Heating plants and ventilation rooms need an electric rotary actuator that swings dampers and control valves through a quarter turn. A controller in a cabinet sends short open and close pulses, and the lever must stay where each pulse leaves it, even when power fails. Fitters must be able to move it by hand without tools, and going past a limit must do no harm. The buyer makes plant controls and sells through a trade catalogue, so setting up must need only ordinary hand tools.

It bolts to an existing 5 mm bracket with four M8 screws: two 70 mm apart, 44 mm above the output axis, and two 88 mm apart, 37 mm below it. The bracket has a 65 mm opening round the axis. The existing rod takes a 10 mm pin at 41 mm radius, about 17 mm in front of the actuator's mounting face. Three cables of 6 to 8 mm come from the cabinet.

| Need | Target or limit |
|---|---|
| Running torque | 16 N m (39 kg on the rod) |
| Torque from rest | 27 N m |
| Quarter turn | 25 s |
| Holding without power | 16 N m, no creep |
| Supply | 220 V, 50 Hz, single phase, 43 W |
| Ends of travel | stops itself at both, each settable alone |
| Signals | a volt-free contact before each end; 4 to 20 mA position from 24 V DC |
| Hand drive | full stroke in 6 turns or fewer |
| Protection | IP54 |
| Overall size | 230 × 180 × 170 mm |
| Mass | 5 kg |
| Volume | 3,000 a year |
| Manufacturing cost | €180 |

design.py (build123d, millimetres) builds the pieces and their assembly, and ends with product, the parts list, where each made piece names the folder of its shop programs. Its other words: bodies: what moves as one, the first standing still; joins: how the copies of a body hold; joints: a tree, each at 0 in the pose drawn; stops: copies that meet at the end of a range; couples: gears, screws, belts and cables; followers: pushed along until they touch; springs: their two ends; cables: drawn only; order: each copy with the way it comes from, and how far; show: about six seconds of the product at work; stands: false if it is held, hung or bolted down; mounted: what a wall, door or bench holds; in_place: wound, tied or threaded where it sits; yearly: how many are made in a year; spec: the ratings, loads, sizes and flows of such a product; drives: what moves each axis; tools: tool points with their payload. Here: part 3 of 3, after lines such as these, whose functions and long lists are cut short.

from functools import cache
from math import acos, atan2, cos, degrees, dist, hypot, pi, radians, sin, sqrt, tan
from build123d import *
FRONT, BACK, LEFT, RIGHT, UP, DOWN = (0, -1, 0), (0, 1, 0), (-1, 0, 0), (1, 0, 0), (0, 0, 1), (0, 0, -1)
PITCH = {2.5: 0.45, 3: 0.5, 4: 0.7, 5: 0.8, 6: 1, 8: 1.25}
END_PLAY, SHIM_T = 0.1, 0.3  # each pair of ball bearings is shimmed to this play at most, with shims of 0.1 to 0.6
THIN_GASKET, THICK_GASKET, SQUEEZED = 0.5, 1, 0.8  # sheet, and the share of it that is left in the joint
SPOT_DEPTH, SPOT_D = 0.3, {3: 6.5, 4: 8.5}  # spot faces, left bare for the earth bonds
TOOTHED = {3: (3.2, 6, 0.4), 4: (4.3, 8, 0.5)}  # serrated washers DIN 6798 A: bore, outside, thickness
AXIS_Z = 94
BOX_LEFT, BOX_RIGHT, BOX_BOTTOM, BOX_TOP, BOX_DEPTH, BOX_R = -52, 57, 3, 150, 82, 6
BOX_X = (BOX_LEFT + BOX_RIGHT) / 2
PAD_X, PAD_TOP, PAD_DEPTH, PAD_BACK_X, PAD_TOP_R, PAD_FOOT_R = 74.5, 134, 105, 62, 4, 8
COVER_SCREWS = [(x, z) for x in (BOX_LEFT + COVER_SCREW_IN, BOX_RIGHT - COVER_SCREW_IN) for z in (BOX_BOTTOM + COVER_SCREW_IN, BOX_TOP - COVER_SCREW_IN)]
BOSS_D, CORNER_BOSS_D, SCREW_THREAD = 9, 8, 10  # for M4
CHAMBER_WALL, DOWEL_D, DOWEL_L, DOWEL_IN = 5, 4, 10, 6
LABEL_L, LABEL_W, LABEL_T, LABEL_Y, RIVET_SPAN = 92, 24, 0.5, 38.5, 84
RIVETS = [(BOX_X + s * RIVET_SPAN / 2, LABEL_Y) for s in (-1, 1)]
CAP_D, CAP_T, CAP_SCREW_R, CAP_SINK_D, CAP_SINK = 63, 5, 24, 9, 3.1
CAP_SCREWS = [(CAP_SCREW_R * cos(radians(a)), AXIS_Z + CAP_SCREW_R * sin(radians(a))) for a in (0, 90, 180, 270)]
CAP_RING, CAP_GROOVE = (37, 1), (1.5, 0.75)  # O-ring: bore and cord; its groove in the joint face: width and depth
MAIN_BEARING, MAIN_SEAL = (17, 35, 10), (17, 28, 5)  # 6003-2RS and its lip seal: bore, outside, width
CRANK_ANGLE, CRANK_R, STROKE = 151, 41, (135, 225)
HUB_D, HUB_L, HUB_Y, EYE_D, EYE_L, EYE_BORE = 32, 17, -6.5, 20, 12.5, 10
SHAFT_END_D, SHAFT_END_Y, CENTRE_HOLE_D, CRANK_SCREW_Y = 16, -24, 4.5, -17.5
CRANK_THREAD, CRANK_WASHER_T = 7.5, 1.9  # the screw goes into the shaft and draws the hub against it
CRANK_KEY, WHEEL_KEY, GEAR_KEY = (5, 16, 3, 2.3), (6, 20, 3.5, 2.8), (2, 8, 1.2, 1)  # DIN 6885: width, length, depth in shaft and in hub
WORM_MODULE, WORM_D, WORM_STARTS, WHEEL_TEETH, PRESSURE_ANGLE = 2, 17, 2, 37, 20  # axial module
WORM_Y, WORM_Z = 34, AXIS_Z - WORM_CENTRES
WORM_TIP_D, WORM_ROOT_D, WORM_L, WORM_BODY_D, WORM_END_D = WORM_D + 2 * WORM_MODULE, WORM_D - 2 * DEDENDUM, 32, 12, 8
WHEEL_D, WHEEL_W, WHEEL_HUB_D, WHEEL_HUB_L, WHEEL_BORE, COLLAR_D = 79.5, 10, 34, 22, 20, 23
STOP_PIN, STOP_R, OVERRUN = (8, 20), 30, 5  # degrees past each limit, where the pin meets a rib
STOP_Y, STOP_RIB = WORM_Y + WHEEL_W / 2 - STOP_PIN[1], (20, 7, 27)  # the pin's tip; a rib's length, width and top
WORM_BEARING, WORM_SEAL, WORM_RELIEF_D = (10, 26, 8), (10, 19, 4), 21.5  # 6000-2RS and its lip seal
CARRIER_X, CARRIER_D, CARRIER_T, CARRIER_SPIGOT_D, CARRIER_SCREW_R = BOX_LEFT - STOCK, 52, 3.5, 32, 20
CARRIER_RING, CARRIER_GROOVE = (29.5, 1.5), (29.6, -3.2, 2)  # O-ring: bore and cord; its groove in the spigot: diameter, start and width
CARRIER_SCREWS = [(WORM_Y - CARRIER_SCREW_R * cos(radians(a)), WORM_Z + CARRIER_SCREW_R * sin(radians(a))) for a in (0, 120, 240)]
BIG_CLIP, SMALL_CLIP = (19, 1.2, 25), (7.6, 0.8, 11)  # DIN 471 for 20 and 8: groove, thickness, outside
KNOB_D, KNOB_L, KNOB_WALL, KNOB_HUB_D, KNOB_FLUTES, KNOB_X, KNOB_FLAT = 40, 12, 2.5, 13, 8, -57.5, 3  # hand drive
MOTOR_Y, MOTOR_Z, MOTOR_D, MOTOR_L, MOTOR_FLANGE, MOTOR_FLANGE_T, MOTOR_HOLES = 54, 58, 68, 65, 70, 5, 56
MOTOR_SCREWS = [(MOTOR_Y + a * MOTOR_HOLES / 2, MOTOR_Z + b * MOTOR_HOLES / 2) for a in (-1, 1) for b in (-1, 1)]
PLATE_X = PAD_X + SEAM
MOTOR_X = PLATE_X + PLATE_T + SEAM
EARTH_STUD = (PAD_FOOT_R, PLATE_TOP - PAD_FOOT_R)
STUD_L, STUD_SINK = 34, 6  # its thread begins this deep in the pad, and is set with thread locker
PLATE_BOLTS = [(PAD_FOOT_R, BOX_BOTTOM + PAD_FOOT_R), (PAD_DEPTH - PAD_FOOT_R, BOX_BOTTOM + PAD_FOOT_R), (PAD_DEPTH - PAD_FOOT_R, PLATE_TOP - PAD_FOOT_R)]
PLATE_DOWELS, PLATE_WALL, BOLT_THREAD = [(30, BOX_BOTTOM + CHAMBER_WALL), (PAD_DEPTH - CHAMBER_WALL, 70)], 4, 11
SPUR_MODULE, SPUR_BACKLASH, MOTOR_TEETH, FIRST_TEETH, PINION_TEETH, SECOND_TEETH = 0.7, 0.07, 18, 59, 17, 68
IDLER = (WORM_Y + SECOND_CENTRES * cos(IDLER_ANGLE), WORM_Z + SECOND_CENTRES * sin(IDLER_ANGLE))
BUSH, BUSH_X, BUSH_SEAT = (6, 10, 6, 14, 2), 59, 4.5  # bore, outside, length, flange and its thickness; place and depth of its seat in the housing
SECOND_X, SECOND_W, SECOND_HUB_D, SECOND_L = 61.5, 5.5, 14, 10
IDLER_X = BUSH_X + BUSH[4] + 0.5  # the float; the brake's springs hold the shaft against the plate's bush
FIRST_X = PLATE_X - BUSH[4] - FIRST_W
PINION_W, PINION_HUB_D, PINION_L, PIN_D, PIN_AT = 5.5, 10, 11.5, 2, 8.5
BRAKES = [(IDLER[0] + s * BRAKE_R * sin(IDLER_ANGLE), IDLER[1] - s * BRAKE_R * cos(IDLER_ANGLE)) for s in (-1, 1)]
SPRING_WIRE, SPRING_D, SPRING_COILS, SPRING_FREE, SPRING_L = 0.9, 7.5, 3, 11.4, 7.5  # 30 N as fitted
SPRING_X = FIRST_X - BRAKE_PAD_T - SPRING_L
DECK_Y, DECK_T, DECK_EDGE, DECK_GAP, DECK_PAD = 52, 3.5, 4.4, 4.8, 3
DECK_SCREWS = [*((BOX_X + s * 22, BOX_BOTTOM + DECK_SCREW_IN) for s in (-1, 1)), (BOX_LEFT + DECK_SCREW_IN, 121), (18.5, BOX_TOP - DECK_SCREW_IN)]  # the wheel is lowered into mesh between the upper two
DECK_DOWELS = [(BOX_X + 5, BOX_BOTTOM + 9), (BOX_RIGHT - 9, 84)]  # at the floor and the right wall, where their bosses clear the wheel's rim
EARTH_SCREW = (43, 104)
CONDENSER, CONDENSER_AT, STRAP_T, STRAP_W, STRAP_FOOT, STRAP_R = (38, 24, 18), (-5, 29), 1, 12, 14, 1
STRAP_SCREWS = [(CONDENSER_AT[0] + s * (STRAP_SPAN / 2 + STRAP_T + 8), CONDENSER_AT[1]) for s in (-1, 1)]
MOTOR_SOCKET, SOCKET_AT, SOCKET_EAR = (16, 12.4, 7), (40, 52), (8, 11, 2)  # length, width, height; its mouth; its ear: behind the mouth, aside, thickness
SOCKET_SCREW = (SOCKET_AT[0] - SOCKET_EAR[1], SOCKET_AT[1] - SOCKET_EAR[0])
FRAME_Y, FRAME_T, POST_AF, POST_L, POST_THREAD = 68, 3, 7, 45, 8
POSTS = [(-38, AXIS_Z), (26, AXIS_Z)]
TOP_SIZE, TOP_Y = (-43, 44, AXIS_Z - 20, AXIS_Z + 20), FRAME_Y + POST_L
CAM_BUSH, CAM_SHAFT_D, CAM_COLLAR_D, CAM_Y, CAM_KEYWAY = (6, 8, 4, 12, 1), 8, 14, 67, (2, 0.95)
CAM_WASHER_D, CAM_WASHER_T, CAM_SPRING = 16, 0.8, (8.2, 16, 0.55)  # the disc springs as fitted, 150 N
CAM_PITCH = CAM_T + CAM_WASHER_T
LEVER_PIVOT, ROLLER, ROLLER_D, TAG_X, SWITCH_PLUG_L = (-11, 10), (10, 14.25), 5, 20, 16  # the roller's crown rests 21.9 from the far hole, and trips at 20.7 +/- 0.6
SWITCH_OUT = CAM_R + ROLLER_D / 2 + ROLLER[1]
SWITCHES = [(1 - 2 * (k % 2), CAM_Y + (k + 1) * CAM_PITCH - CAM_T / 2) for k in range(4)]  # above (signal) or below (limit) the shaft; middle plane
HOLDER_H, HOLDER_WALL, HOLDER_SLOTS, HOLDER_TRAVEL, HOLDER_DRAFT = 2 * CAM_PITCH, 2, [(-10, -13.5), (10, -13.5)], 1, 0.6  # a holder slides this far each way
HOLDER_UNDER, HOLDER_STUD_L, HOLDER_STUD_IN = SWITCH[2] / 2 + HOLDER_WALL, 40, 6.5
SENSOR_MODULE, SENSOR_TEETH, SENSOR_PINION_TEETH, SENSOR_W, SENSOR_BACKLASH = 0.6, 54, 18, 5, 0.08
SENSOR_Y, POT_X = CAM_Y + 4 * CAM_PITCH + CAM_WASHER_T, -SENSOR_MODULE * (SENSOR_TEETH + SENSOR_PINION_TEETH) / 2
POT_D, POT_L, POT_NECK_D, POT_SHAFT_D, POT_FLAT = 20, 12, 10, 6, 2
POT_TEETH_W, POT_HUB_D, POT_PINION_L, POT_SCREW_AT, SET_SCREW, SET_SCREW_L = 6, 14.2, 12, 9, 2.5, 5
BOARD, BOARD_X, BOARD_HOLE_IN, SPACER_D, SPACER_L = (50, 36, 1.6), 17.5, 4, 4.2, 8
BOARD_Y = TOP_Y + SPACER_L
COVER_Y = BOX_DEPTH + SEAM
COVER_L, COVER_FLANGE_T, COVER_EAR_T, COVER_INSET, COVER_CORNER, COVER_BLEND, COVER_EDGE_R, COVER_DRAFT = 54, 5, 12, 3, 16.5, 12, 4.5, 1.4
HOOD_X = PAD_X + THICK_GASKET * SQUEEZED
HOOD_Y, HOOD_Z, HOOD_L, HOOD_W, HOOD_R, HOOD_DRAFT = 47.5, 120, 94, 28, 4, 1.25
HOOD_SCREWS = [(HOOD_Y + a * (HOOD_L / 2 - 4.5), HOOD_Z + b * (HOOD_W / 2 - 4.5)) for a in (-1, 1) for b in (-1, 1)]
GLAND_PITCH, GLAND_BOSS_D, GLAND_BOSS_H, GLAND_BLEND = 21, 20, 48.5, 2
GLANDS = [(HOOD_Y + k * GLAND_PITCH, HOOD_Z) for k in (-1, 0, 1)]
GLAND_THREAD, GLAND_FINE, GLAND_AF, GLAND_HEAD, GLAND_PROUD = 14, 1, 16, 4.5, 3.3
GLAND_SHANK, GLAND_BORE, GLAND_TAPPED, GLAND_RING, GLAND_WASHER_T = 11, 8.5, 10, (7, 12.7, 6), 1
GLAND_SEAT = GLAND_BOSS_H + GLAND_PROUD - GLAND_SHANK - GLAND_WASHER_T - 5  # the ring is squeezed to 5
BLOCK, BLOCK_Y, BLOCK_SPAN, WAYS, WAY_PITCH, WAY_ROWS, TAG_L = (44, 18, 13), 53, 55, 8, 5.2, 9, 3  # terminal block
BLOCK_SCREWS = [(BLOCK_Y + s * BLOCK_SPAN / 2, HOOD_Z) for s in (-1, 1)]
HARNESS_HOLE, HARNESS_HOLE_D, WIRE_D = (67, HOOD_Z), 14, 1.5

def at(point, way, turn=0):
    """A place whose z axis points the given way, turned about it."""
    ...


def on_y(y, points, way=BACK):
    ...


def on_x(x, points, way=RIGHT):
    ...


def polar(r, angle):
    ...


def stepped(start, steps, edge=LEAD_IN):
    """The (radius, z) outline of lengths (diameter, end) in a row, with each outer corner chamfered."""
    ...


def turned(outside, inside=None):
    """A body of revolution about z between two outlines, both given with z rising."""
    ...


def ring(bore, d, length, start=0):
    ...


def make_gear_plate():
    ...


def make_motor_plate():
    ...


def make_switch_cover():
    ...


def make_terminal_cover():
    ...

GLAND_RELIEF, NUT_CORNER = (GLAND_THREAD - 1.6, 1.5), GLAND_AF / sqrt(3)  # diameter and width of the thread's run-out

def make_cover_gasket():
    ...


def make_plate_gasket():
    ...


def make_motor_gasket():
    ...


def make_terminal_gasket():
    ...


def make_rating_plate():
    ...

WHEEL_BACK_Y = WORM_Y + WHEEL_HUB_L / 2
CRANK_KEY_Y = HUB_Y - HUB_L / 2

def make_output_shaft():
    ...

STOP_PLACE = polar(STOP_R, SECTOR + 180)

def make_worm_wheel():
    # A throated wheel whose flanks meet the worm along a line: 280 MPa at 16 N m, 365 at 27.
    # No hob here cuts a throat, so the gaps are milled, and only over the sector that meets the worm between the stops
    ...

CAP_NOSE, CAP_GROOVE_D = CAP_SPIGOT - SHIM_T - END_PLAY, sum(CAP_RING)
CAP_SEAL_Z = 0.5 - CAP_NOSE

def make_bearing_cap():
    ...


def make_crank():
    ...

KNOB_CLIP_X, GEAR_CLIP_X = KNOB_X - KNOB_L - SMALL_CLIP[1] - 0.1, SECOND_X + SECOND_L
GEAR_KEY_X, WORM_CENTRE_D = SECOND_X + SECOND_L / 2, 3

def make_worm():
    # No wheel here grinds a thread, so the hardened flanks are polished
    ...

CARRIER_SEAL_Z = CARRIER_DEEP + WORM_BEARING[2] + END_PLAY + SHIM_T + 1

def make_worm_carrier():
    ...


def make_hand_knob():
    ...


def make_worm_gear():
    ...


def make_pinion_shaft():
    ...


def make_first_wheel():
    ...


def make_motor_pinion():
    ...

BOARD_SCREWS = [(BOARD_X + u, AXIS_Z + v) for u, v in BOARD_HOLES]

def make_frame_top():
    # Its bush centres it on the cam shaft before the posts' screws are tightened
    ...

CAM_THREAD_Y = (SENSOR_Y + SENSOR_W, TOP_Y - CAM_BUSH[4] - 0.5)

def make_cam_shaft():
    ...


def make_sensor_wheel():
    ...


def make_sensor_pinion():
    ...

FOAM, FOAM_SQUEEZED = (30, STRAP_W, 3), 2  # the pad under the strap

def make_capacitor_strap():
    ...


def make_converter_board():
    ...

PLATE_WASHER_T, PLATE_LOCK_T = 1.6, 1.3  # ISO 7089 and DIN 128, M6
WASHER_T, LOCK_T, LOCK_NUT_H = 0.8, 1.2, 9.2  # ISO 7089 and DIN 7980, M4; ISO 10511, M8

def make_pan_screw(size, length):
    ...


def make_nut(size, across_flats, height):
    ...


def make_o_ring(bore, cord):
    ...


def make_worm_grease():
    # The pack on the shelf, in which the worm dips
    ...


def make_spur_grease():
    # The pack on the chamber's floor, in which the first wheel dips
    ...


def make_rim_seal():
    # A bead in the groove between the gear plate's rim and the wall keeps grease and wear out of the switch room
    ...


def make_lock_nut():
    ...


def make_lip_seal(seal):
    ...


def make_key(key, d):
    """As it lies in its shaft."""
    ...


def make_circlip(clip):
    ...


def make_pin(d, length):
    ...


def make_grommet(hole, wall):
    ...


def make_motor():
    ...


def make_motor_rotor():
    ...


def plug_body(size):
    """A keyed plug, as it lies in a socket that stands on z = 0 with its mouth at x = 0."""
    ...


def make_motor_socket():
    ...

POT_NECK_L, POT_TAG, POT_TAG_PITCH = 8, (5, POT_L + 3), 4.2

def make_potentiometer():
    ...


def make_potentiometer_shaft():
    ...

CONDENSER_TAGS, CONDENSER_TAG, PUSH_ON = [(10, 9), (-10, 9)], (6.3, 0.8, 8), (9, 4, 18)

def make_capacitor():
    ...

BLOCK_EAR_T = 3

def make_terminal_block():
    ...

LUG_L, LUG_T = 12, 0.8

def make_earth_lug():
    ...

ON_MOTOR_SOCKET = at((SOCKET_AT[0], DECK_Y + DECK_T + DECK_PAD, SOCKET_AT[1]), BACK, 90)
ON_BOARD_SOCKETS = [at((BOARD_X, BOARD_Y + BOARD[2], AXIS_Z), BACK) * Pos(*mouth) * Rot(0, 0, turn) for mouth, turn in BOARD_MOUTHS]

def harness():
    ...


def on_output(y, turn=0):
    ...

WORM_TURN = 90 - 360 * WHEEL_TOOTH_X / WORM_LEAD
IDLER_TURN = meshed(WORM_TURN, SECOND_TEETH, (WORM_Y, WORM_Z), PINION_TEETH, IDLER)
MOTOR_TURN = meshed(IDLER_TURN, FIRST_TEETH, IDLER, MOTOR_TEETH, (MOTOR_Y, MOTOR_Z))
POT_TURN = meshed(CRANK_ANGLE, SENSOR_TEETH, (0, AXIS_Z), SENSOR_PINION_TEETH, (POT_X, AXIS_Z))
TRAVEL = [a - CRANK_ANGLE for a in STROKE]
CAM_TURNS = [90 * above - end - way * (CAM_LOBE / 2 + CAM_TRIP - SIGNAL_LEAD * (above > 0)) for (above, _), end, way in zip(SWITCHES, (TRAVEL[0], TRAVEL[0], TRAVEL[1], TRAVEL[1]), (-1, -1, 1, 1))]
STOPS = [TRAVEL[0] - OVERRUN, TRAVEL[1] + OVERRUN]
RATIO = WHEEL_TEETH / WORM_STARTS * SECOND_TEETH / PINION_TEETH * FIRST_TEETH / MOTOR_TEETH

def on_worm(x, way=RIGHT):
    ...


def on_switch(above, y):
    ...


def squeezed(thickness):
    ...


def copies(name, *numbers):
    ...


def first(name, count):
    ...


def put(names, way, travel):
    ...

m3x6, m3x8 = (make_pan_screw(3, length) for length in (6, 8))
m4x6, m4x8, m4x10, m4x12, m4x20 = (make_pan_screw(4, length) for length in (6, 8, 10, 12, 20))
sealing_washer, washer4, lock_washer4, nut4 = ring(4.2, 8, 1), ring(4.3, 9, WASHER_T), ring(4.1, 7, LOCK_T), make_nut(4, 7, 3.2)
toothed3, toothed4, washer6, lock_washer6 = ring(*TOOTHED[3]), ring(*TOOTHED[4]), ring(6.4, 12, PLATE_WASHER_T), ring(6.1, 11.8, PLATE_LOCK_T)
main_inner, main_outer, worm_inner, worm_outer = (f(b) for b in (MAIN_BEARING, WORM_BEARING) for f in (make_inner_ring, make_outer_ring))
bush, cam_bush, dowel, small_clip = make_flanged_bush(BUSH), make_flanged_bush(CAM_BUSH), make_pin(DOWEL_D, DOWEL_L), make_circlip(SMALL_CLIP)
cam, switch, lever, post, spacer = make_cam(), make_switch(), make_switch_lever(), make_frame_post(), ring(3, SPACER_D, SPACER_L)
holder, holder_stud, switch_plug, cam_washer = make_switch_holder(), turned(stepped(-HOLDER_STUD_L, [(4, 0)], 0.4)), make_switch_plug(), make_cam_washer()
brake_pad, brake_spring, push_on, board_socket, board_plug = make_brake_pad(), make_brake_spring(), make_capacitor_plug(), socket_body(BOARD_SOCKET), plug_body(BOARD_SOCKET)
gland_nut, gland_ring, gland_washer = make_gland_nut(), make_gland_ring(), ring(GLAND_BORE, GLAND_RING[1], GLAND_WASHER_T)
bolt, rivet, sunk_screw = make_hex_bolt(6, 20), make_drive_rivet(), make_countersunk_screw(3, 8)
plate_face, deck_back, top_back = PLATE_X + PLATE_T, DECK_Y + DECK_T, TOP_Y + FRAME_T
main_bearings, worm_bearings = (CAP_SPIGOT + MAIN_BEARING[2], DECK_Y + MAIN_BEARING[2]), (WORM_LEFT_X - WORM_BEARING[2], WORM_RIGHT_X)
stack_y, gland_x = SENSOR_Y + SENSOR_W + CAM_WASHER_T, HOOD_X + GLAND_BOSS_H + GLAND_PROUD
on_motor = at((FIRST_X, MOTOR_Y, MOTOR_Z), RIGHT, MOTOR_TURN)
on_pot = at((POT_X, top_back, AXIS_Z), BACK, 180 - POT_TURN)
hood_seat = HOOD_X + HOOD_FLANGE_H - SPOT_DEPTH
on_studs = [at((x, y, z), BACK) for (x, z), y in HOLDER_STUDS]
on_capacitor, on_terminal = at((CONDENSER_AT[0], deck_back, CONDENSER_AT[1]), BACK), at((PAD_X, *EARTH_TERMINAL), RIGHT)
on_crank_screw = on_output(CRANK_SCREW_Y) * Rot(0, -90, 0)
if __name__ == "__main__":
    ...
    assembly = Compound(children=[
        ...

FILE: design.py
        Pos(BOX_X, LABEL_Y, BOX_TOP) * make_rating_plate(),  # Rating plate-1
        *[Pos(x, y, BOX_TOP + LABEL_T) * rivet for x, y in RIVETS],  # Drive rivet
        at((0, 0, AXIS_Z), FRONT) * make_bearing_cap(),  # Bearing cap-1
        at((0, -CAP_GROOVE[1] / 2, AXIS_Z), FRONT) * make_o_ring(*CAP_RING),  # Cap O-ring-1
        at((0, CAP_NOSE, AXIS_Z), BACK) * ring(25, MAIN_BEARING[1], SHIM_T),  # Output shim-1
        at((0, -CAP_SEAL_Z, AXIS_Z), FRONT) * make_lip_seal(MAIN_SEAL),  # Output seal-1
        *[place * m4x10 for place in on_y(CAP_SINK - CAP_T, CAP_SCREWS, FRONT)],  # Cap screw
        on_output(0) * make_output_shaft(),  # Output shaft-1
        *[on_output(y) * main_inner for y in main_bearings],  # Output bearing inner ring
        *[on_output(y) * main_outer for y in main_bearings],  # Output bearing outer ring
        on_output(WORM_Y) * make_worm_wheel(),  # Worm wheel-1
        on_output(STOP_Y + STOP_PIN[1]) * Pos(STOP_PLACE) * make_pin(*STOP_PIN),  # Stop pin-1
        on_output(WORM_Y) * make_key(WHEEL_KEY, WHEEL_BORE),  # Wheel key-1
        on_output(WHEEL_BACK_Y + BIG_CLIP[1]) * make_circlip(BIG_CLIP),  # Wheel circlip-1
        on_output(HUB_Y) * make_crank(),  # Crank-1
        on_output(CRANK_KEY_Y) * make_key(CRANK_KEY, SHAFT_END_D),  # Crank key-1
        on_crank_screw * Pos(0, 0, HUB_D / 2 + CRANK_WASHER_T) * make_pan_screw(5, 16),  # Crank screw-1
        on_crank_screw * Pos(0, 0, HUB_D / 2) * ring(5.1, 8.7, CRANK_WASHER_T),  # Crank lock washer-1
        on_worm(0) * make_worm(),  # Worm-1
        *[on_worm(x) * worm_inner for x in worm_bearings],  # Worm bearing inner ring
        *[on_worm(x) * worm_outer for x in worm_bearings],  # Worm bearing outer ring
        at((CARRIER_X, WORM_Y, WORM_Z), LEFT) * make_worm_carrier(),  # Worm carrier-1
        at((CARRIER_X - CARRIER_GROOVE[1] - CARRIER_GROOVE[2] / 2, WORM_Y, WORM_Z), LEFT) * make_o_ring(*CARRIER_RING),  # Carrier O-ring-1
        at((worm_bearings[0] - END_PLAY, WORM_Y, WORM_Z), LEFT) * ring(19, WORM_BEARING[1], SHIM_T),  # Worm shim-1
        at((CARRIER_X - CARRIER_SEAL_Z, WORM_Y, WORM_Z), LEFT) * make_lip_seal(WORM_SEAL),  # Worm seal-1
        *[place * sunk_screw for place in on_x(CARRIER_X - CARRIER_T, CARRIER_SCREWS, LEFT)],  # Carrier screw
        Location() * make_worm_grease(),  # Worm grease-1
        Location() * make_spur_grease(),  # Spur grease-1
        on_worm(KNOB_X, LEFT) * make_hand_knob(),  # Hand knob-1
        on_worm(SECOND_X) * make_worm_gear(),  # Worm gear-1
        on_worm(GEAR_KEY_X) * make_key(GEAR_KEY, WORM_END_D),  # Gear key-1
        *[on_worm(x) * small_clip for x in (GEAR_CLIP_X, KNOB_CLIP_X + 0.1)],  # Worm circlip
        at((IDLER_X, *IDLER), RIGHT, IDLER_TURN) * make_pinion_shaft(),  # Pinion shaft-1
        at((FIRST_X, *IDLER), RIGHT, IDLER_TURN) * make_first_wheel(),  # First wheel-1
        *[at((x, *IDLER), way) * bush for x, way in ((BUSH_X, RIGHT), (PLATE_X, LEFT))],  # Pinion bush
        *[place * brake_spring for place in on_x(SPRING_X, BRAKES)],  # Brake spring
        *[place * brake_pad for place in on_x(SPRING_X + SPRING_L, BRAKES)],  # Brake pad
        *[place * dowel for place in on_x(PAD_X - DOWEL_IN, PLATE_DOWELS) + on_y(DECK_Y - DOWEL_IN, DECK_DOWELS)],  # Dowel
        at((PAD_X - squeezed(THIN_GASKET), 0, 0), RIGHT) * make_plate_gasket(),  # Plate gasket-1
        Pos(PLATE_X, 0, 0) * make_motor_plate(),  # Motor plate-1
        *[place * washer6 for place in on_x(plate_face, PLATE_BOLTS)],  # Plate washer
        *[place * lock_washer6 for place in on_x(plate_face + PLATE_WASHER_T, PLATE_BOLTS)],  # Plate lock washer
        *[place * Rot(0, 0, 25) * bolt for place in on_x(plate_face + PLATE_WASHER_T + PLATE_LOCK_T, PLATE_BOLTS)],  # Plate bolt
        at((PAD_X - STUD_SINK - SCREW_THREAD + STUD_L, *EARTH_STUD), RIGHT) * turned(stepped(-STUD_L, [(4, 0)], 0.4)),  # Earth stud-1
        at((plate_face - SPOT_DEPTH, *EARTH_STUD), RIGHT) * toothed4,  # Earth washer-1
        at((plate_face - SPOT_DEPTH + TOOTHED[4][2], *EARTH_STUD), RIGHT) * nut4,  # Earth nut-1
        at((plate_face - squeezed(THIN_GASKET), MOTOR_Y, MOTOR_Z), RIGHT) * make_motor_gasket(),  # Motor gasket-1
        at((MOTOR_X, MOTOR_Y, MOTOR_Z), RIGHT) * make_motor(),  # Motor-1
        on_motor * Pos(0, 0, MOTOR_X - FIRST_X) * make_motor_rotor(),  # Motor rotor-1
        on_motor * make_motor_pinion(),  # Motor pinion-1
        on_motor * Pos(-5, 0, PIN_AT) * Rot(0, 90, 0) * make_pin(PIN_D, 10),  # Pinion pin-1
        *[place * sealing_washer for place in on_x(MOTOR_X + MOTOR_FLANGE_T, MOTOR_SCREWS)],  # Motor washer
        *[place * m4x12 for place in on_x(MOTOR_X + MOTOR_FLANGE_T + 1, MOTOR_SCREWS)],  # Motor screw
        Pos(0, DECK_Y, 0) * make_gear_plate(),  # Gear plate-1
        *[place * m4x12 for place in on_y(deck_back, DECK_SCREWS)],  # Gear plate screw
        Location() * make_rim_seal(),  # Rim seal-1
        at((BOX_RIGHT, *HARNESS_HOLE), RIGHT) * make_grommet(HARNESS_HOLE_D, 3.8),  # Harness grommet-1
        ON_MOTOR_SOCKET * make_motor_socket(),  # Motor socket-1
        ON_MOTOR_SOCKET * plug_body(MOTOR_SOCKET),  # Motor plug-1
        on_y(deck_back + DECK_PAD + SOCKET_EAR[2], [SOCKET_SCREW])[0] * m4x8,  # Socket screw-1
        on_capacitor * make_capacitor(),  # Capacitor-1
        *[on_capacitor * Pos(u, v, CONDENSER[2]) * push_on for u, v in CONDENSER_TAGS],  # Capacitor plug

        at((CONDENSER_AT[0], deck_back + CONDENSER[2] + FOAM_SQUEEZED / 2, CONDENSER_AT[1]), BACK) * Box(*FOAM),  # Capacitor pad-1
        at((CONDENSER_AT[0], deck_back + DECK_PAD, CONDENSER_AT[1]), BACK) * make_capacitor_strap(),  # Capacitor strap-1
        *[place * m4x6 for place in on_y(deck_back + DECK_PAD + STRAP_T, STRAP_SCREWS)],  # Strap screw
        on_y(deck_back + DECK_PAD, [EARTH_SCREW])[0] * Rot(0, 0, 180) * make_earth_lug(),  # Earth lug-1
        on_y(deck_back + DECK_PAD + LUG_T, [EARTH_SCREW])[0] * lock_washer4,  # Earth lock washer-1
        on_y(deck_back + DECK_PAD + LUG_T + LOCK_T, [EARTH_SCREW])[0] * m4x8,  # Earth screw-1
        *[on_terminal * Pos(0, 0, k * WASHER_T) * washer4 for k in range(2)],  # Earth terminal washer
        on_terminal * Pos(0, 0, 2 * WASHER_T) * lock_washer4,  # Earth lock washer-2
        on_terminal * Pos(0, 0, 2 * WASHER_T + LOCK_T) * m4x10,  # Earth terminal screw-1
        at((0, top_back, 0), FRONT) * make_frame_top(),  # Frame top-1
        *[place * post for place in on_y(FRAME_Y, POSTS)],  # Frame post
        *[place * m4x8 for place in on_y(top_back, POSTS)],  # Post screw
        at((0, TOP_Y, AXIS_Z), FRONT) * cam_bush,  # Cam bush-1
        on_output(0) * Rot(180, 0, 0) * make_cam_shaft(),  # Cam shaft-1
        *[at((0, CAM_Y + n * CAM_PITCH, AXIS_Z), FRONT, turn) * cam for n, turn in enumerate(CAM_TURNS, 1)],  # Cam
        on_output(SENSOR_Y + SENSOR_W) * make_sensor_wheel(),  # Sensor wheel-1
        *[on_output(y) * cam_washer for y in [*(CAM_Y + CAM_WASHER_T + n * CAM_PITCH for n in range(5)), stack_y]],  # Cam washer
        *[on_output(stack_y + n * CAM_SPRING[2]) * ring(*CAM_SPRING) for n in (1, 2)],  # Cam spring washer
        on_output(stack_y + 2 * CAM_SPRING[2]) * Rot(180, 0, 0) * make_lock_nut(),  # Cam nut-1
        *[on_switch(*place) * switch for place in SWITCHES],  # Microswitch
        *[on_switch(*place) * lever for place in SWITCHES],  # Microswitch lever
        *[on_switch(*place) * switch_plug for place in SWITCHES],  # Switch plug
        *[on_switch(*place) * Pos(0, 0, -HOLDER_UNDER) * holder for place in SWITCHES],  # Switch holder
        *[place * Pos(0, 0, HOLDER_STUD_L - HOLDER_STUD_IN) * holder_stud for place in on_studs],  # Holder stud
        *[place * Pos(0, 0, 2 * HOLDER_H) * washer4 for place in on_studs],  # Holder washer
        *[place * Pos(0, 0, 2 * HOLDER_H + WASHER_T) * nut4 for place in on_studs],  # Holder nut
        *[place * spacer for place in on_y(TOP_Y, BOARD_SCREWS)],  # Spacer
        at((POT_X, top_back, AXIS_Z), BACK) * make_potentiometer(),  # Potentiometer-1
        on_pot * make_potentiometer_shaft(),  # Potentiometer shaft-1
        at((POT_X, TOP_Y, AXIS_Z), FRONT) * make_nut(POT_NECK_D, 16, 5),  # Potentiometer nut-1
        on_pot * Pos(0, 0, SENSOR_Y - top_back) * make_sensor_pinion(),  # Sensor pinion-1
        on_pot * Pos(POT_FLAT + SET_SCREW_L, 0, SENSOR_Y - top_back + POT_SCREW_AT) * Rot(0, 90, 0) * turned(stepped(-SET_SCREW_L, [(SET_SCREW, 0)], 0.3)),  # Set screw-1
        at((BOARD_X, BOARD_Y, AXIS_Z), BACK) * make_converter_board(),  # Converter board-1
        *[place * m3x6 for place in on_y(BOARD_Y + BOARD[2], BOARD_SCREWS)],  # Board screw
        *[place * board_socket for place in ON_BOARD_SOCKETS],  # Board socket
        *[place * board_plug for place in ON_BOARD_SOCKETS],  # Board plug
        at((0, COVER_Y + squeezed(THIN_GASKET), 0), FRONT) * make_cover_gasket(),  # Cover gasket-1
        Pos(0, COVER_Y, 0) * make_switch_cover(),  # Switch cover-1
        *[place * toothed4 for place in on_y(COVER_Y + COVER_EAR_T - SPOT_DEPTH, COVER_SCREWS)],  # Cover washer
        *[place * m4x20 for place in on_y(COVER_Y + COVER_EAR_T - SPOT_DEPTH + TOOTHED[4][2], COVER_SCREWS)],  # Cover screw
        at((PAD_X, BLOCK_Y, HOOD_Z), RIGHT) * make_terminal_block(),  # Terminal block-1
        *[place * m3x8 for place in on_x(PAD_X + BLOCK_EAR_T, BLOCK_SCREWS)],  # Block screw
        at((PAD_X - squeezed(THICK_GASKET), 0, 0), RIGHT) * make_terminal_gasket(),  # Terminal gasket-1
        Pos(HOOD_X, 0, 0) * make_terminal_cover(),  # Terminal cover-1
        *[place * toothed3 for place in on_x(hood_seat, HOOD_SCREWS)],  # Terminal bond washer
        *[place * ring(3.2, 6, 0.5) for place in on_x(hood_seat + TOOTHED[3][2], HOOD_SCREWS)],  # Terminal cover washer
        *[place * make_pan_screw(3, 22) for place in on_x(hood_seat + TOOTHED[3][2] + 0.5, HOOD_SCREWS)],  # Terminal cover screw
        *[place * gland_ring for place in on_x(HOOD_X + GLAND_SEAT - 0.5, GLANDS)],  # Gland ring
        *[place * gland_washer for place in on_x(gland_x - GLAND_SHANK - GLAND_WASHER_T, GLANDS)],  # Gland washer
        *[place * Rot(0, 0, turn) * gland_nut for place, turn in zip(on_x(gland_x, GLANDS), (10, 0, 5))],  # Gland nut
    ])

PAINT, STEEL, CAST, GEAR_STEEL, RUBBER = "#8e9fa6 paint", "zinc steel", "aluminium A380", "case-hardening steel 16MnCr5", "rubber NBR"
MADE = {
    "Housing": (CAST, PAINT), "Gear plate": (CAST, "aluminium"), "Motor plate": (CAST, PAINT), "Switch cover": (CAST, PAINT), "Terminal cover": (CAST, PAINT),
    "Bearing cap": ("aluminium 6061-T6", PAINT), "Worm carrier": ("aluminium 6061-T6", PAINT), "Rating plate": ("aluminium 5052-H32", "#e4dcd4 paint"),
    "Crank": ("steel C45", "black paint"), "Output shaft": ("steel C45", "blackened steel"), "Worm wheel": ("phosphor bronze", "bronze"), "Worm": (GEAR_STEEL, "blackened steel"),
    "Worm gear": (GEAR_STEEL, "steel"), "Pinion shaft": (GEAR_STEEL, "steel"), "First wheel": (GEAR_STEEL, "steel"), "Motor pinion": (GEAR_STEEL, "steel"),
    "Hand knob": ("PA6-GF30", "black plastic"), "Frame top": ("steel DC01", STEEL), "Capacitor strap": ("steel DC01", STEEL),
    "Cam shaft": ("free-cutting steel 11SMnPb30", STEEL), "Cam washer": ("steel DC01", STEEL), "Switch holder": ("PBT-GF30 V0", "grey plastic"),
    "Brake pad": ("phenolic laminate", "#7a5238 plastic"), "Brake spring": ("spring steel", "steel"),
    "Cam": ("acetal (POM)", "white plastic"), "Sensor wheel": ("acetal (POM)", "white plastic"), "Sensor pinion": ("PA6", "black plastic"), "Converter board": ("FR4", "green plastic"),
    "Gland nut": ("brass C360", "nickel"), "Gland ring": (RUBBER, "black rubber"), "Terminal gasket": (RUBBER, "#7a5238 rubber"),
    "Cover gasket": (RUBBER, "#6f7c82 rubber"), "Plate gasket": (RUBBER, "#6f7c82 rubber"), "Motor gasket": (RUBBER, "#6f7c82 rubber"),
}
STANDARD = {
    "ISO7045 M3x6": ["Board screw"], "ISO7045 M3x8": ["Block screw"], "ISO7045 M3x22": ["Terminal cover screw"], "ISO10642 M3x8": ["Carrier screw"], "STANDOFF M3x8": ["Spacer"],
    "ISO7045 M4x6": ["Strap screw"], "ISO7045 M4x8": ["Earth screw", "Post screw", "Socket screw"], "ISO7045 M4x10": ["Cap screw", "Earth terminal screw"],
    "ISO7045 M4x12": ["Motor screw", "Gear plate screw"], "ISO7045 M4x20": ["Cover screw"], "ISO7045 M5x16": ["Crank screw"], "ISO4017 M6x20": ["Plate bolt"],
    "ISO4026 M2.5x5": ["Set screw"], "ROD M4x40": ["Holder stud"], "ROD M4x34": ["Earth stud"], "ISO4032 M4": ["Earth nut", "Holder nut"], "ISO10511 M8x1": ["Cam nut"], "ISO4035 M10x0.75": ["Potentiometer nut"],
    "ISO7089 M4": ["Earth terminal washer", "Holder washer"], "ISO7089 M6": ["Plate washer"], "ISO2338 4x10": ["Dowel"], "ISO2338 8x20": ["Stop pin"], "ORING 37x1": ["Cap O-ring"], "ORING 29.5x1.5": ["Carrier O-ring"],
    "BEARING 6003": ["Output bearing inner ring", "Output bearing outer ring"], "BEARING 6000": ["Worm bearing inner ring", "Worm bearing outer ring"],
}
MOTOR = "synchronous motor, 68 mm across and 65 mm long, 220 V 50 Hz 43 W, 150 rpm, 0.3 N m, detent 0.02 N m, reversing, with thermal cut-out and earth lead"
MICROSWITCH, POTENTIOMETER = "roller lever microswitch V3, changeover, 250 V 5 A, trips within 1.8 mm, 0.8 mm overtravel", "wire-wound potentiometer 3k3 1 W, 340 degrees, without stops"
GREASE, TOOTHED_M4 = "lithium EP gear grease NLGI 2, for steel on bronze", "serrated lock washer DIN 6798 A 4.3"
UNITS = {  # what it is, material, finish, grams
    "Motor": (MOTOR, "steel", PAINT, 835), "Motor rotor": (MOTOR, "steel", "steel", 290),
    "Microswitch": (MICROSWITCH, "PBT-GF30 V0", "black plastic", 7), "Microswitch lever": (MICROSWITCH, "stainless steel 304", "steel", 1),
    "Potentiometer": (POTENTIOMETER, "brass", "blue plastic", 15), "Potentiometer shaft": (POTENTIOMETER, "stainless steel 304", "steel", 5),
    "Capacitor": ("motor run capacitor 2.5 uF 450 V AC", "PP V0", "black plastic", 24), "Terminal block": ("terminal block, 16 ways, 250 V 6 A, screws and solder tags", "bakelite", "#3b2a20 plastic", 32),
    "Switch plug": ("keyed plug, 3 ways, for 4.8 mm tags, 250 V 6 A", "PA6 V0", "white plastic", 3), "Capacitor plug": ("insulated push-on plug 6.3 mm, 450 V", "PA6 V0", "red plastic", 1),
    "Motor plug": ("keyed plug, 3 ways, 600 V 5 A", "PA6 V0", "black plastic", 1), "Motor socket": ("keyed socket with screw ear, 3 ways, 600 V 5 A", "PA6 V0", "black plastic", 2),
    "Board plug": ("keyed plug JST XHP-3", "PA6 V0", "white plastic", 0.3), "Board socket": ("keyed socket JST S3B-XH-A", "PA6 V0", "white plastic", 0.4),
    "Earth lug": ("ring terminal M4", "copper", "tin", 0.7), "Earth lock washer": ("spring lock washer DIN 7980 M4", "spring steel", STEEL, 0.2),
    "Earth washer": (TOOTHED_M4, "spring steel", STEEL, 0.1), "Cover washer": (TOOTHED_M4, "spring steel", STEEL, 0.1), "Terminal bond washer": ("serrated lock washer DIN 6798 A 3.2", "spring steel", STEEL, 0.05),
    "Capacitor pad": ("self-adhesive EPDM foam strip 12x3, 30 long", "foam", "black rubber", 0.2),
    "Output seal": ("radial shaft seal 17x28x5", RUBBER, "black rubber", 4), "Worm seal": ("radial shaft seal 10x19x4", RUBBER, "black rubber", 2),
    "Worm grease": (GREASE, "grease", "#c89a3c plastic", 22), "Spur grease": (GREASE, "grease", "#c89a3c plastic", 3), "Rim seal": ("oil-resistant RTV silicone sealant, neutral cure", "silicone", "grey rubber", 1.3),
    "Harness grommet": ("grommet for a 14 mm hole", RUBBER, "black rubber", 0.7),
    "Pinion bush": ("sintered bronze flanged bush 6x10x6", "sintered bronze", "bronze", 2.7), "Cam bush": ("polymer flanged bush 6x8x4", "acetal (POM)", "grey plastic", 0.2),
    "Output shim": ("shim ring DIN 988 25x35x0.3", "steel", "steel", 1.1), "Worm shim": ("shim ring DIN 988 19x26x0.3", "steel", "steel", 0.6),
    "Crank key": ("parallel key DIN 6885 A 5x5x16", "steel C45", "blackened steel", 2.9), "Wheel key": ("parallel key DIN 6885 A 6x6x20", "steel C45", "steel", 5.3),
    "Gear key": ("parallel key DIN 6885 A 2x2x8", "steel C45", "steel", 0.2), "Pinion pin": ("spring pin ISO 8752 2x10", "spring steel", "blackened steel", 0.2),
    "Wheel circlip": ("circlip DIN 471 20x1.2", "spring steel", "blackened steel", 1.5), "Worm circlip": ("circlip DIN 471 8x0.8", "stainless spring steel 301", "steel", 0.2),
    "Crank lock washer": ("spring lock washer DIN 7980 M5", "spring steel", STEEL, 0.4), "Plate lock washer": ("spring lock washer DIN 128 M6", "spring steel", STEEL, 0.7),
    "Cam spring washer": ("disc spring washer DIN 2093 C 16x8.2x0.4, 0.9 high when free", "spring steel", "blackened steel", 0.5), "Frame post": ("hexagon standoff M4x45, male and female", "steel", STEEL, 14),
    "Motor washer": ("sealing washer DIN 7603 A 4x8x1", "aluminium", "aluminium", 0.1), "Terminal cover washer": ("small washer ISO 7092 M3", "steel", STEEL, 0.1),
    "Gland washer": ("gland pressure washer 8.5x12.7x1", "steel", STEEL, 0.5), "Drive rivet": ("round head grooved pin ISO 8746 2.5x3", "steel", STEEL, 0.3),
}
pieces = {name: {"folder": name.lower().replace(" ", "_"), "material": material, "finish": finish} for name, (material, finish) in MADE.items()}
pieces |= {name: {"bought": size} for size, names in STANDARD.items() for name in names}
pieces |= {name: {"bought": what, "material": material, "finish": finish, "grams": grams} for name, (what, material, finish, grams) in UNITS.items()}
pieces["Cap screw"]["finish"] = "#4a4238 steel"
pieces["Potentiometer"]["threads"] = [{"male": True, "d": POT_NECK_D, "pitch": 0.75, "from": [0, 0, 0], "to": [0, 0, -POT_NECK_L]}]
pieces["Frame post"]["threads"] = [{"male": True, "d": 4, "pitch": PITCH[4], "from": [0, 0, 0], "to": [0, 0, 1.5 - POST_THREAD]}, {"male": False, "d": 4, "pitch": PITCH[4], "from": [0, 0, POST_L], "to": [0, 0, POST_L - POST_THREAD]}]
pieces["Gland nut"]["threads"] = [{"male": True, "d": GLAND_THREAD, "pitch": GLAND_FINE, "from": [0, 0, -GLAND_RELIEF[1]], "to": [0, 0, -GLAND_SHANK]}]
pieces["Terminal cover"]["threads"] = [{"male": False, "d": GLAND_THREAD, "pitch": GLAND_FINE, "from": [GLAND_BOSS_H, y, z], "to": [GLAND_BOSS_H - GLAND_TAPPED, y, z]} for y, z in GLANDS]
pieces["Cam shaft"]["threads"] = [{"male": True, "d": CAM_SHAFT_D, "pitch": 1, "from": [0, 0, CAM_THREAD_Y[0]], "to": [0, 0, CAM_THREAD_Y[1]]}]


def bearing(name, n):
    return [f"{name} bearing inner ring-{n}", f"{name} bearing outer ring-{n}"]


def hinge(name, point, axis, **more):
    return {"name": name, "type": "hinge", "on": "frame", "moves": name, "at": list(point), "axis": list(axis), **more}


def in_front(angle):
    """A direction in the mounting face."""
    return cos(radians(angle)), 0, sin(radians(angle))


KEY_WAY, SCREW_WAY = in_front(CRANK_ANGLE), in_front(CRANK_ANGLE + 180)
EYE = [CRANK_R * KEY_WAY[0], HUB_Y - HUB_L + EYE_L / 2, AXIS_Z + CRANK_R * KEY_WAY[2]]

product = {
    "name": "16/25-0.25 single-turn electric actuator",
    "yearly": 3000,
    "pieces": pieces,
    "bodies": {
        "frame": ["Housing-1"],
        "output": ["Output shaft-1", *first("Output bearing inner ring", 2), "Worm wheel-1", "Stop pin-1", "Wheel key-1", "Wheel circlip-1", "Crank-1", "Crank key-1", "Crank screw-1", "Crank lock washer-1",
                   "Cam shaft-1", *first("Cam", 4), "Sensor wheel-1", *first("Cam washer", 6), *first("Cam spring washer", 2), "Cam nut-1"],
        "worm": ["Worm-1", *first("Worm bearing inner ring", 2), "Worm gear-1", "Gear key-1", "Hand knob-1", *first("Worm circlip", 2)],
        "pinion shaft": ["Pinion shaft-1", "First wheel-1"],
        "rotor": ["Motor rotor-1", "Motor pinion-1", "Pinion pin-1"],
        "sensor": ["Potentiometer shaft-1", "Sensor pinion-1", "Set screw-1"],
        **{f"switch {n}": [f"Microswitch lever-{n}"] for n in range(1, 5)},
    },
    "joins": [
        *([rivet, "Housing-1", "press"] for rivet in first("Drive rivet", 2)),
        *([dowel, "Housing-1", "press"] for dowel in first("Dowel", 4)),
        *([ring, "Output shaft-1", "press"] for ring in first("Output bearing inner ring", 2)),
        *([ring, "Worm-1", "press"] for ring in first("Worm bearing inner ring", 2)),
        ["Output seal-1", "Bearing cap-1", "press"], ["Worm seal-1", "Worm carrier-1", "press"],
        ["Pinion bush-1", "Housing-1", "press"], ["Pinion bush-2", "Motor plate-1", "press"],
        ["Cam shaft-1", "Output shaft-1", "press"], ["Stop pin-1", "Worm wheel-1", "press"], ["Cam bush-1", "Frame top-1", "press"],
        *([spacer, "Frame top-1", "press"] for spacer in first("Spacer", 4)),
        *([f"Microswitch-{n}", f"Switch holder-{n}", "snap"] for n in range(1, 5)),
        *([f"Switch plug-{n}", f"Microswitch-{n}", "press"] for n in range(1, 5)),
        *([f"Capacitor plug-{n}", "Capacitor-1", "press"] for n in (1, 2)),
        *([f"Board plug-{n}", f"Board socket-{n}", "press"] for n in (1, 2)),
        *([socket, "Converter board-1", "solder"] for socket in first("Board socket", 2)),
        ["Motor plug-1", "Motor socket-1", "press"], ["Rim seal-1", "Gear plate-1", "glue"], ["Rim seal-1", "Housing-1", "glue"], ["Worm grease-1", "Housing-1", "rests"], ["Spur grease-1", "Housing-1", "rests"],
        ["First wheel-1", "Pinion shaft-1", "press"], ["Pinion pin-1", "Motor pinion-1", "press"], ["Capacitor pad-1", "Capacitor strap-1", "glue"],
        ["Wheel circlip-1", "Output shaft-1", "snap"], *([clip, "Worm-1", "snap"] for clip in first("Worm circlip", 2)),
    ],
    # The limit switches end the stroke. Five degrees further the wheel's pin meets a rib: the switch is still open there, and the potentiometer 20 degrees from its track's end.
    "joints": [
        hinge("output", (0, 0, AXIS_Z), FRONT, range=STOPS),
        hinge("worm", (0, WORM_Y, WORM_Z), RIGHT),
        hinge("pinion shaft", (FIRST_X, *IDLER), RIGHT),
        hinge("rotor", (MOTOR_X, MOTOR_Y, MOTOR_Z), RIGHT),
        hinge("sensor", (POT_X, TOP_Y, AXIS_Z), FRONT),
        *(hinge(f"switch {n}", (LEVER_PIVOT[0] - ROLLER[0], y, AXIS_Z + above * (SWITCH_OUT - LEVER_PIVOT[1])), (0, -above, 0), range=[0, 7]) for n, (above, y) in enumerate(SWITCHES, 1)),
    ],
    "stops": [{"joint": "output", "at": end, "between": ["Stop pin-1", "Housing-1"]} for end in STOPS],
    "springs": [{"copy": f"Brake spring-{n}", "from": ["frame", [SPRING_X, *p]], "to": ["frame", [SPRING_X + SPRING_L, *p]]} for n, p in enumerate(BRAKES, 1)],
    # The power runs from the rotor to the output; each pair is listed from the output back
    "couples": [
        {"follows": "worm", "drive": "output", "ratio": -WHEEL_TEETH / WORM_STARTS, "starts": WORM_STARTS, "between": ["Worm-1", "Worm wheel-1"]},
        {"follows": "pinion shaft", "drive": "worm", "ratio": -SECOND_TEETH / PINION_TEETH, "between": ["Pinion shaft-1", "Worm gear-1"]},
        {"follows": "rotor", "drive": "pinion shaft", "ratio": -FIRST_TEETH / MOTOR_TEETH, "between": ["Motor pinion-1", "First wheel-1"]},
        {"follows": "sensor", "drive": "output", "ratio": -SENSOR_TEETH / SENSOR_PINION_TEETH, "between": ["Sensor pinion-1", "Sensor wheel-1"]},
    ],
    "followers": [{"joint": f"switch {n}", "between": [f"Microswitch lever-{n}", f"Cam-{n}"], "toward": -1} for n in range(1, 5)],
    # Holding: 16 N m drives the worm back with 0.66 N m at a friction of 0.05; the brake (0.49 at 0.1), the seal and the motor's detent (0.26) hold 0.78.
    "drives": [{"joint": "output", "by": ["Motor-1", "Motor rotor-1"], "rated": 16, "peak": 27, "speed": 150 * 6 / RATIO, "brake": True}],
    "tools": [{"on": "Crank-1", "at": EYE, "payload_kg": 39}],
    # Rail 1: 220 V 50 Hz, 0.2 A, from the cabinet's reversing starter, fuse and stop button, by the first gland.
    #   Earth: a screw of its own beside the block, and the stud outside, whose free end takes the site's lug under a second nut. The gear plate lies on bare seats;
    #   the motor's green lead goes to a screw in it, and motor plate and both covers are bonded by serrated washers on bare spot faces.
    #   Terminal 1 (N), blue: motor common, by the motor's plug.
    #   Terminal 2 (close), brown: COM of limit switch 2; its NC goes to one capacitor tag and on to the first winding; its NO to terminal 3 (lamp).
    #   Terminal 4 (open), black: COM of limit switch 4; its NC goes to the other tag and on to the second winding; its NO to terminal 5 (lamp).
    # Signal switches 1 and 3, dry contacts, white: terminals 9 to 11 and 12 to 14, by the second gland.
    # Rail 2: 24 V DC, 40 mA, from the controller, by the third gland. Terminals 7 (+, red), 8 (0 V, grey) and 16 (4 to 20 mA, yellow) go to J1 of the
    #   converter board, which feeds the potentiometer with 5 V and reads its wiper by three leads. Terminals 6 and 15 stay free, to part it from the mains.
    # The loom is soldered to the block on the bench. Its crimped ends go through the grommet and click into their plugs, so nothing is soldered in the box.
    "cables": harness(),
    "order": [
        {"put": ["Housing-1"]},
        put([*copies("Dowel", 1, 2), "Pinion bush-1"], RIGHT, 30), put(copies("Dowel", 3, 4), BACK, 60),
        {"group": "worm", "steps": [{"put": ["Worm-1"]}, put(bearing("Worm", 1), LEFT, 40), put(bearing("Worm", 2), RIGHT, 40)]},
        put("@worm", LEFT, 140),
        {"group": "carrier", "steps": [{"put": ["Worm carrier-1"]}, put("Worm seal-1", RIGHT, 20), put("Worm shim-1", RIGHT, 20), put("Carrier O-ring-1", RIGHT, 15)]},
        put("@carrier", LEFT, 40), put(first("Carrier screw", 3), LEFT, 20),
        {"put": ["Worm grease-1"], "in_place": "poured"},
        {"group": "wheel", "steps": [{"put": ["Worm wheel-1"]}, put("Stop pin-1", FRONT, 15)]},
        put("@wheel", UP, 6) | {"path": [[0, 0, 6], [0, 90, 0]]},
        {"group": "output", "steps": [{"put": ["Output shaft-1"]}, put("Cam shaft-1", BACK, 15), put("Wheel key-1", KEY_WAY, 10), put(bearing("Output", 1), FRONT, 45)]},
        put("@output", FRONT, 125), put("Wheel circlip-1", BACK, 75), put(bearing("Output", 2), BACK, 70),
        put("Gear plate-1", BACK, 70), put(first("Gear plate screw", 4), BACK, 45), {"put": ["Rim seal-1"], "in_place": "poured"},
        {"group": "cap", "steps": [{"put": ["Bearing cap-1"]}, put(["Output seal-1", "Cap O-ring-1"], BACK, 10)]},
        put("Output shim-1", FRONT, 30), put("@cap", FRONT, 30), put(first("Cap screw", 4), FRONT, 30),
        put("Harness grommet-1", RIGHT, 30),
        put("Gear key-1", (0, *polar(1, WORM_TURN)), 5) | {"path": [[0, *polar(3, WORM_TURN)], [20, 0, 0]]}, put("Worm gear-1", RIGHT, 20), put("Worm circlip-1", RIGHT, 10),
        {"group": "pinion", "steps": [{"put": ["Pinion shaft-1"]}, put("First wheel-1", RIGHT, 15)]},
        put(first("Brake spring", 2), RIGHT, 20), put(first("Brake pad", 2), RIGHT, 20), put("@pinion", RIGHT, 25), {"put": ["Spur grease-1"], "in_place": "poured"},
        put("Earth stud-1", RIGHT, 15), put("Plate gasket-1", RIGHT, 25),
        {"group": "motor plate", "steps": [{"put": ["Motor plate-1"]}, put("Pinion bush-2", LEFT, 10)]},
        put("@motor plate", RIGHT, 30), put([*first("Plate washer", 3), "Earth washer-1"], RIGHT, 20), put([*first("Plate lock washer", 3), "Earth nut-1"], RIGHT, 20), put(first("Plate bolt", 3), RIGHT, 30),
        {"group": "motor", "steps": [{"put": ["Motor-1", "Motor rotor-1"]}, put("Motor pinion-1", LEFT, 20), put("Pinion pin-1", (0, *polar(1, MOTOR_TURN)), 15)]},
        put("Motor gasket-1", RIGHT, 20), put("@motor", RIGHT, 30), put(first("Motor washer", 4), RIGHT, 70), put(first("Motor screw", 4), RIGHT, 80),
        {"group": "strap", "steps": [{"put": ["Capacitor strap-1"]}, put("Capacitor pad-1", FRONT, 25)]},
        put(["Capacitor-1", "Earth lug-1"], BACK, 60), put("Earth lock washer-1", BACK, 60), put("@strap", BACK, 60), put([*first("Strap screw", 2), "Earth screw-1"], BACK, 60),
        put([*first("Holder stud", 4), *first("Frame post", 2)], BACK, 60),
        *(put(name, BACK, 55) for n in range(1, 5) for name in (f"Cam washer-{n}", f"Cam-{n}")),
        *({"group": f"switch {n}", "steps": [{"put": [f"Switch holder-{n}"]}, put([f"Microswitch-{n}", f"Microswitch lever-{n}"], (0, above, 0), 15)]} for n, (above, _) in enumerate(SWITCHES, 1)),
        *(put(f"@switch {n}", BACK, 55) for n in range(1, 5)), put(first("Holder washer", 4), BACK, 30), put(first("Holder nut", 4), BACK, 30),
        *(put(name, BACK, 30) for name in ["Cam washer-5", "Sensor wheel-1", "Cam washer-6", *first("Cam spring washer", 2), "Cam nut-1"]),
        {"group": "frame top", "steps": [
            {"put": ["Frame top-1"]}, put(["Cam bush-1", *first("Spacer", 4)], FRONT, 10), put(["Potentiometer-1", "Potentiometer shaft-1"], BACK, 25), put("Potentiometer nut-1", FRONT, 22),
            put("Sensor pinion-1", FRONT, 15), put("Set screw-1", in_front(POT_TURN), 8)]},
        put("@frame top", BACK, 25), put(first("Post screw", 2), BACK, 25),
        {"group": "board", "steps": [{"put": ["Converter board-1"]}, put(first("Board socket", 2), BACK, 10)]},
        put("@board", BACK, 20), put(first("Board screw", 4), BACK, 20),
        put("Terminal block-1", RIGHT, 20), put(first("Block screw", 2), RIGHT, 25),
        *(put(name, RIGHT, 20) for name in [*first("Earth terminal washer", 2), "Earth lock washer-2", "Earth terminal screw-1"]),
        put("Motor socket-1", BACK, 40), put("Socket screw-1", BACK, 40), put("Motor plug-1", UP, 10) | {"path": [[0, 0, 10], [0, 80, 0]]},
        *(put(plug, RIGHT, 8) | {"path": [[12, 0, 0], [0, 70, 0]]} for plug in first("Switch plug", 4)),
        put(first("Capacitor plug", 2), BACK, 30), put("Board plug-1", RIGHT, 15), put("Board plug-2", DOWN, 15),
        put("Crank key-1", KEY_WAY, 10), put("Crank-1", FRONT, 25), put("Crank lock washer-1", SCREW_WAY, 10), put("Crank screw-1", SCREW_WAY, 15),
        put("Hand knob-1", LEFT, 20), put("Worm circlip-2", LEFT, 10),
        put("Cover gasket-1", BACK, 50), put("Switch cover-1", BACK, 50), put(first("Cover washer", 4), BACK, 50), put(first("Cover screw", 4), BACK, 70),
        put("Terminal gasket-1", RIGHT, 20), put("Terminal cover-1", RIGHT, 20), put(first("Terminal bond washer", 4), RIGHT, 40), put(first("Terminal cover washer", 4), RIGHT, 40),
        put(first("Terminal cover screw", 4), RIGHT, 60),
        put(first("Gland ring", 3), RIGHT, 20), put(first("Gland washer", 3), RIGHT, 20), put(first("Gland nut", 3), RIGHT, 20),
        put("Rating plate-1", UP, 10), put(first("Drive rivet", 2), UP, 10),
    ],
    "show": [{"move": {"output": TRAVEL[1]}, "seconds": 2.5, "steady": True}, {"move": {"output": TRAVEL[0]}, "seconds": 3, "steady": True}, {"move": {"output": 0}, "seconds": 0.5, "steady": True}],
    "stands": False,
    "mounted": ["Housing-1"],
    "spec": {"grams": 4500, "volts": 220, "watts": 43, "ip": 54, "loads": [{"joint": "output", "newton_metres": 16}]},
}
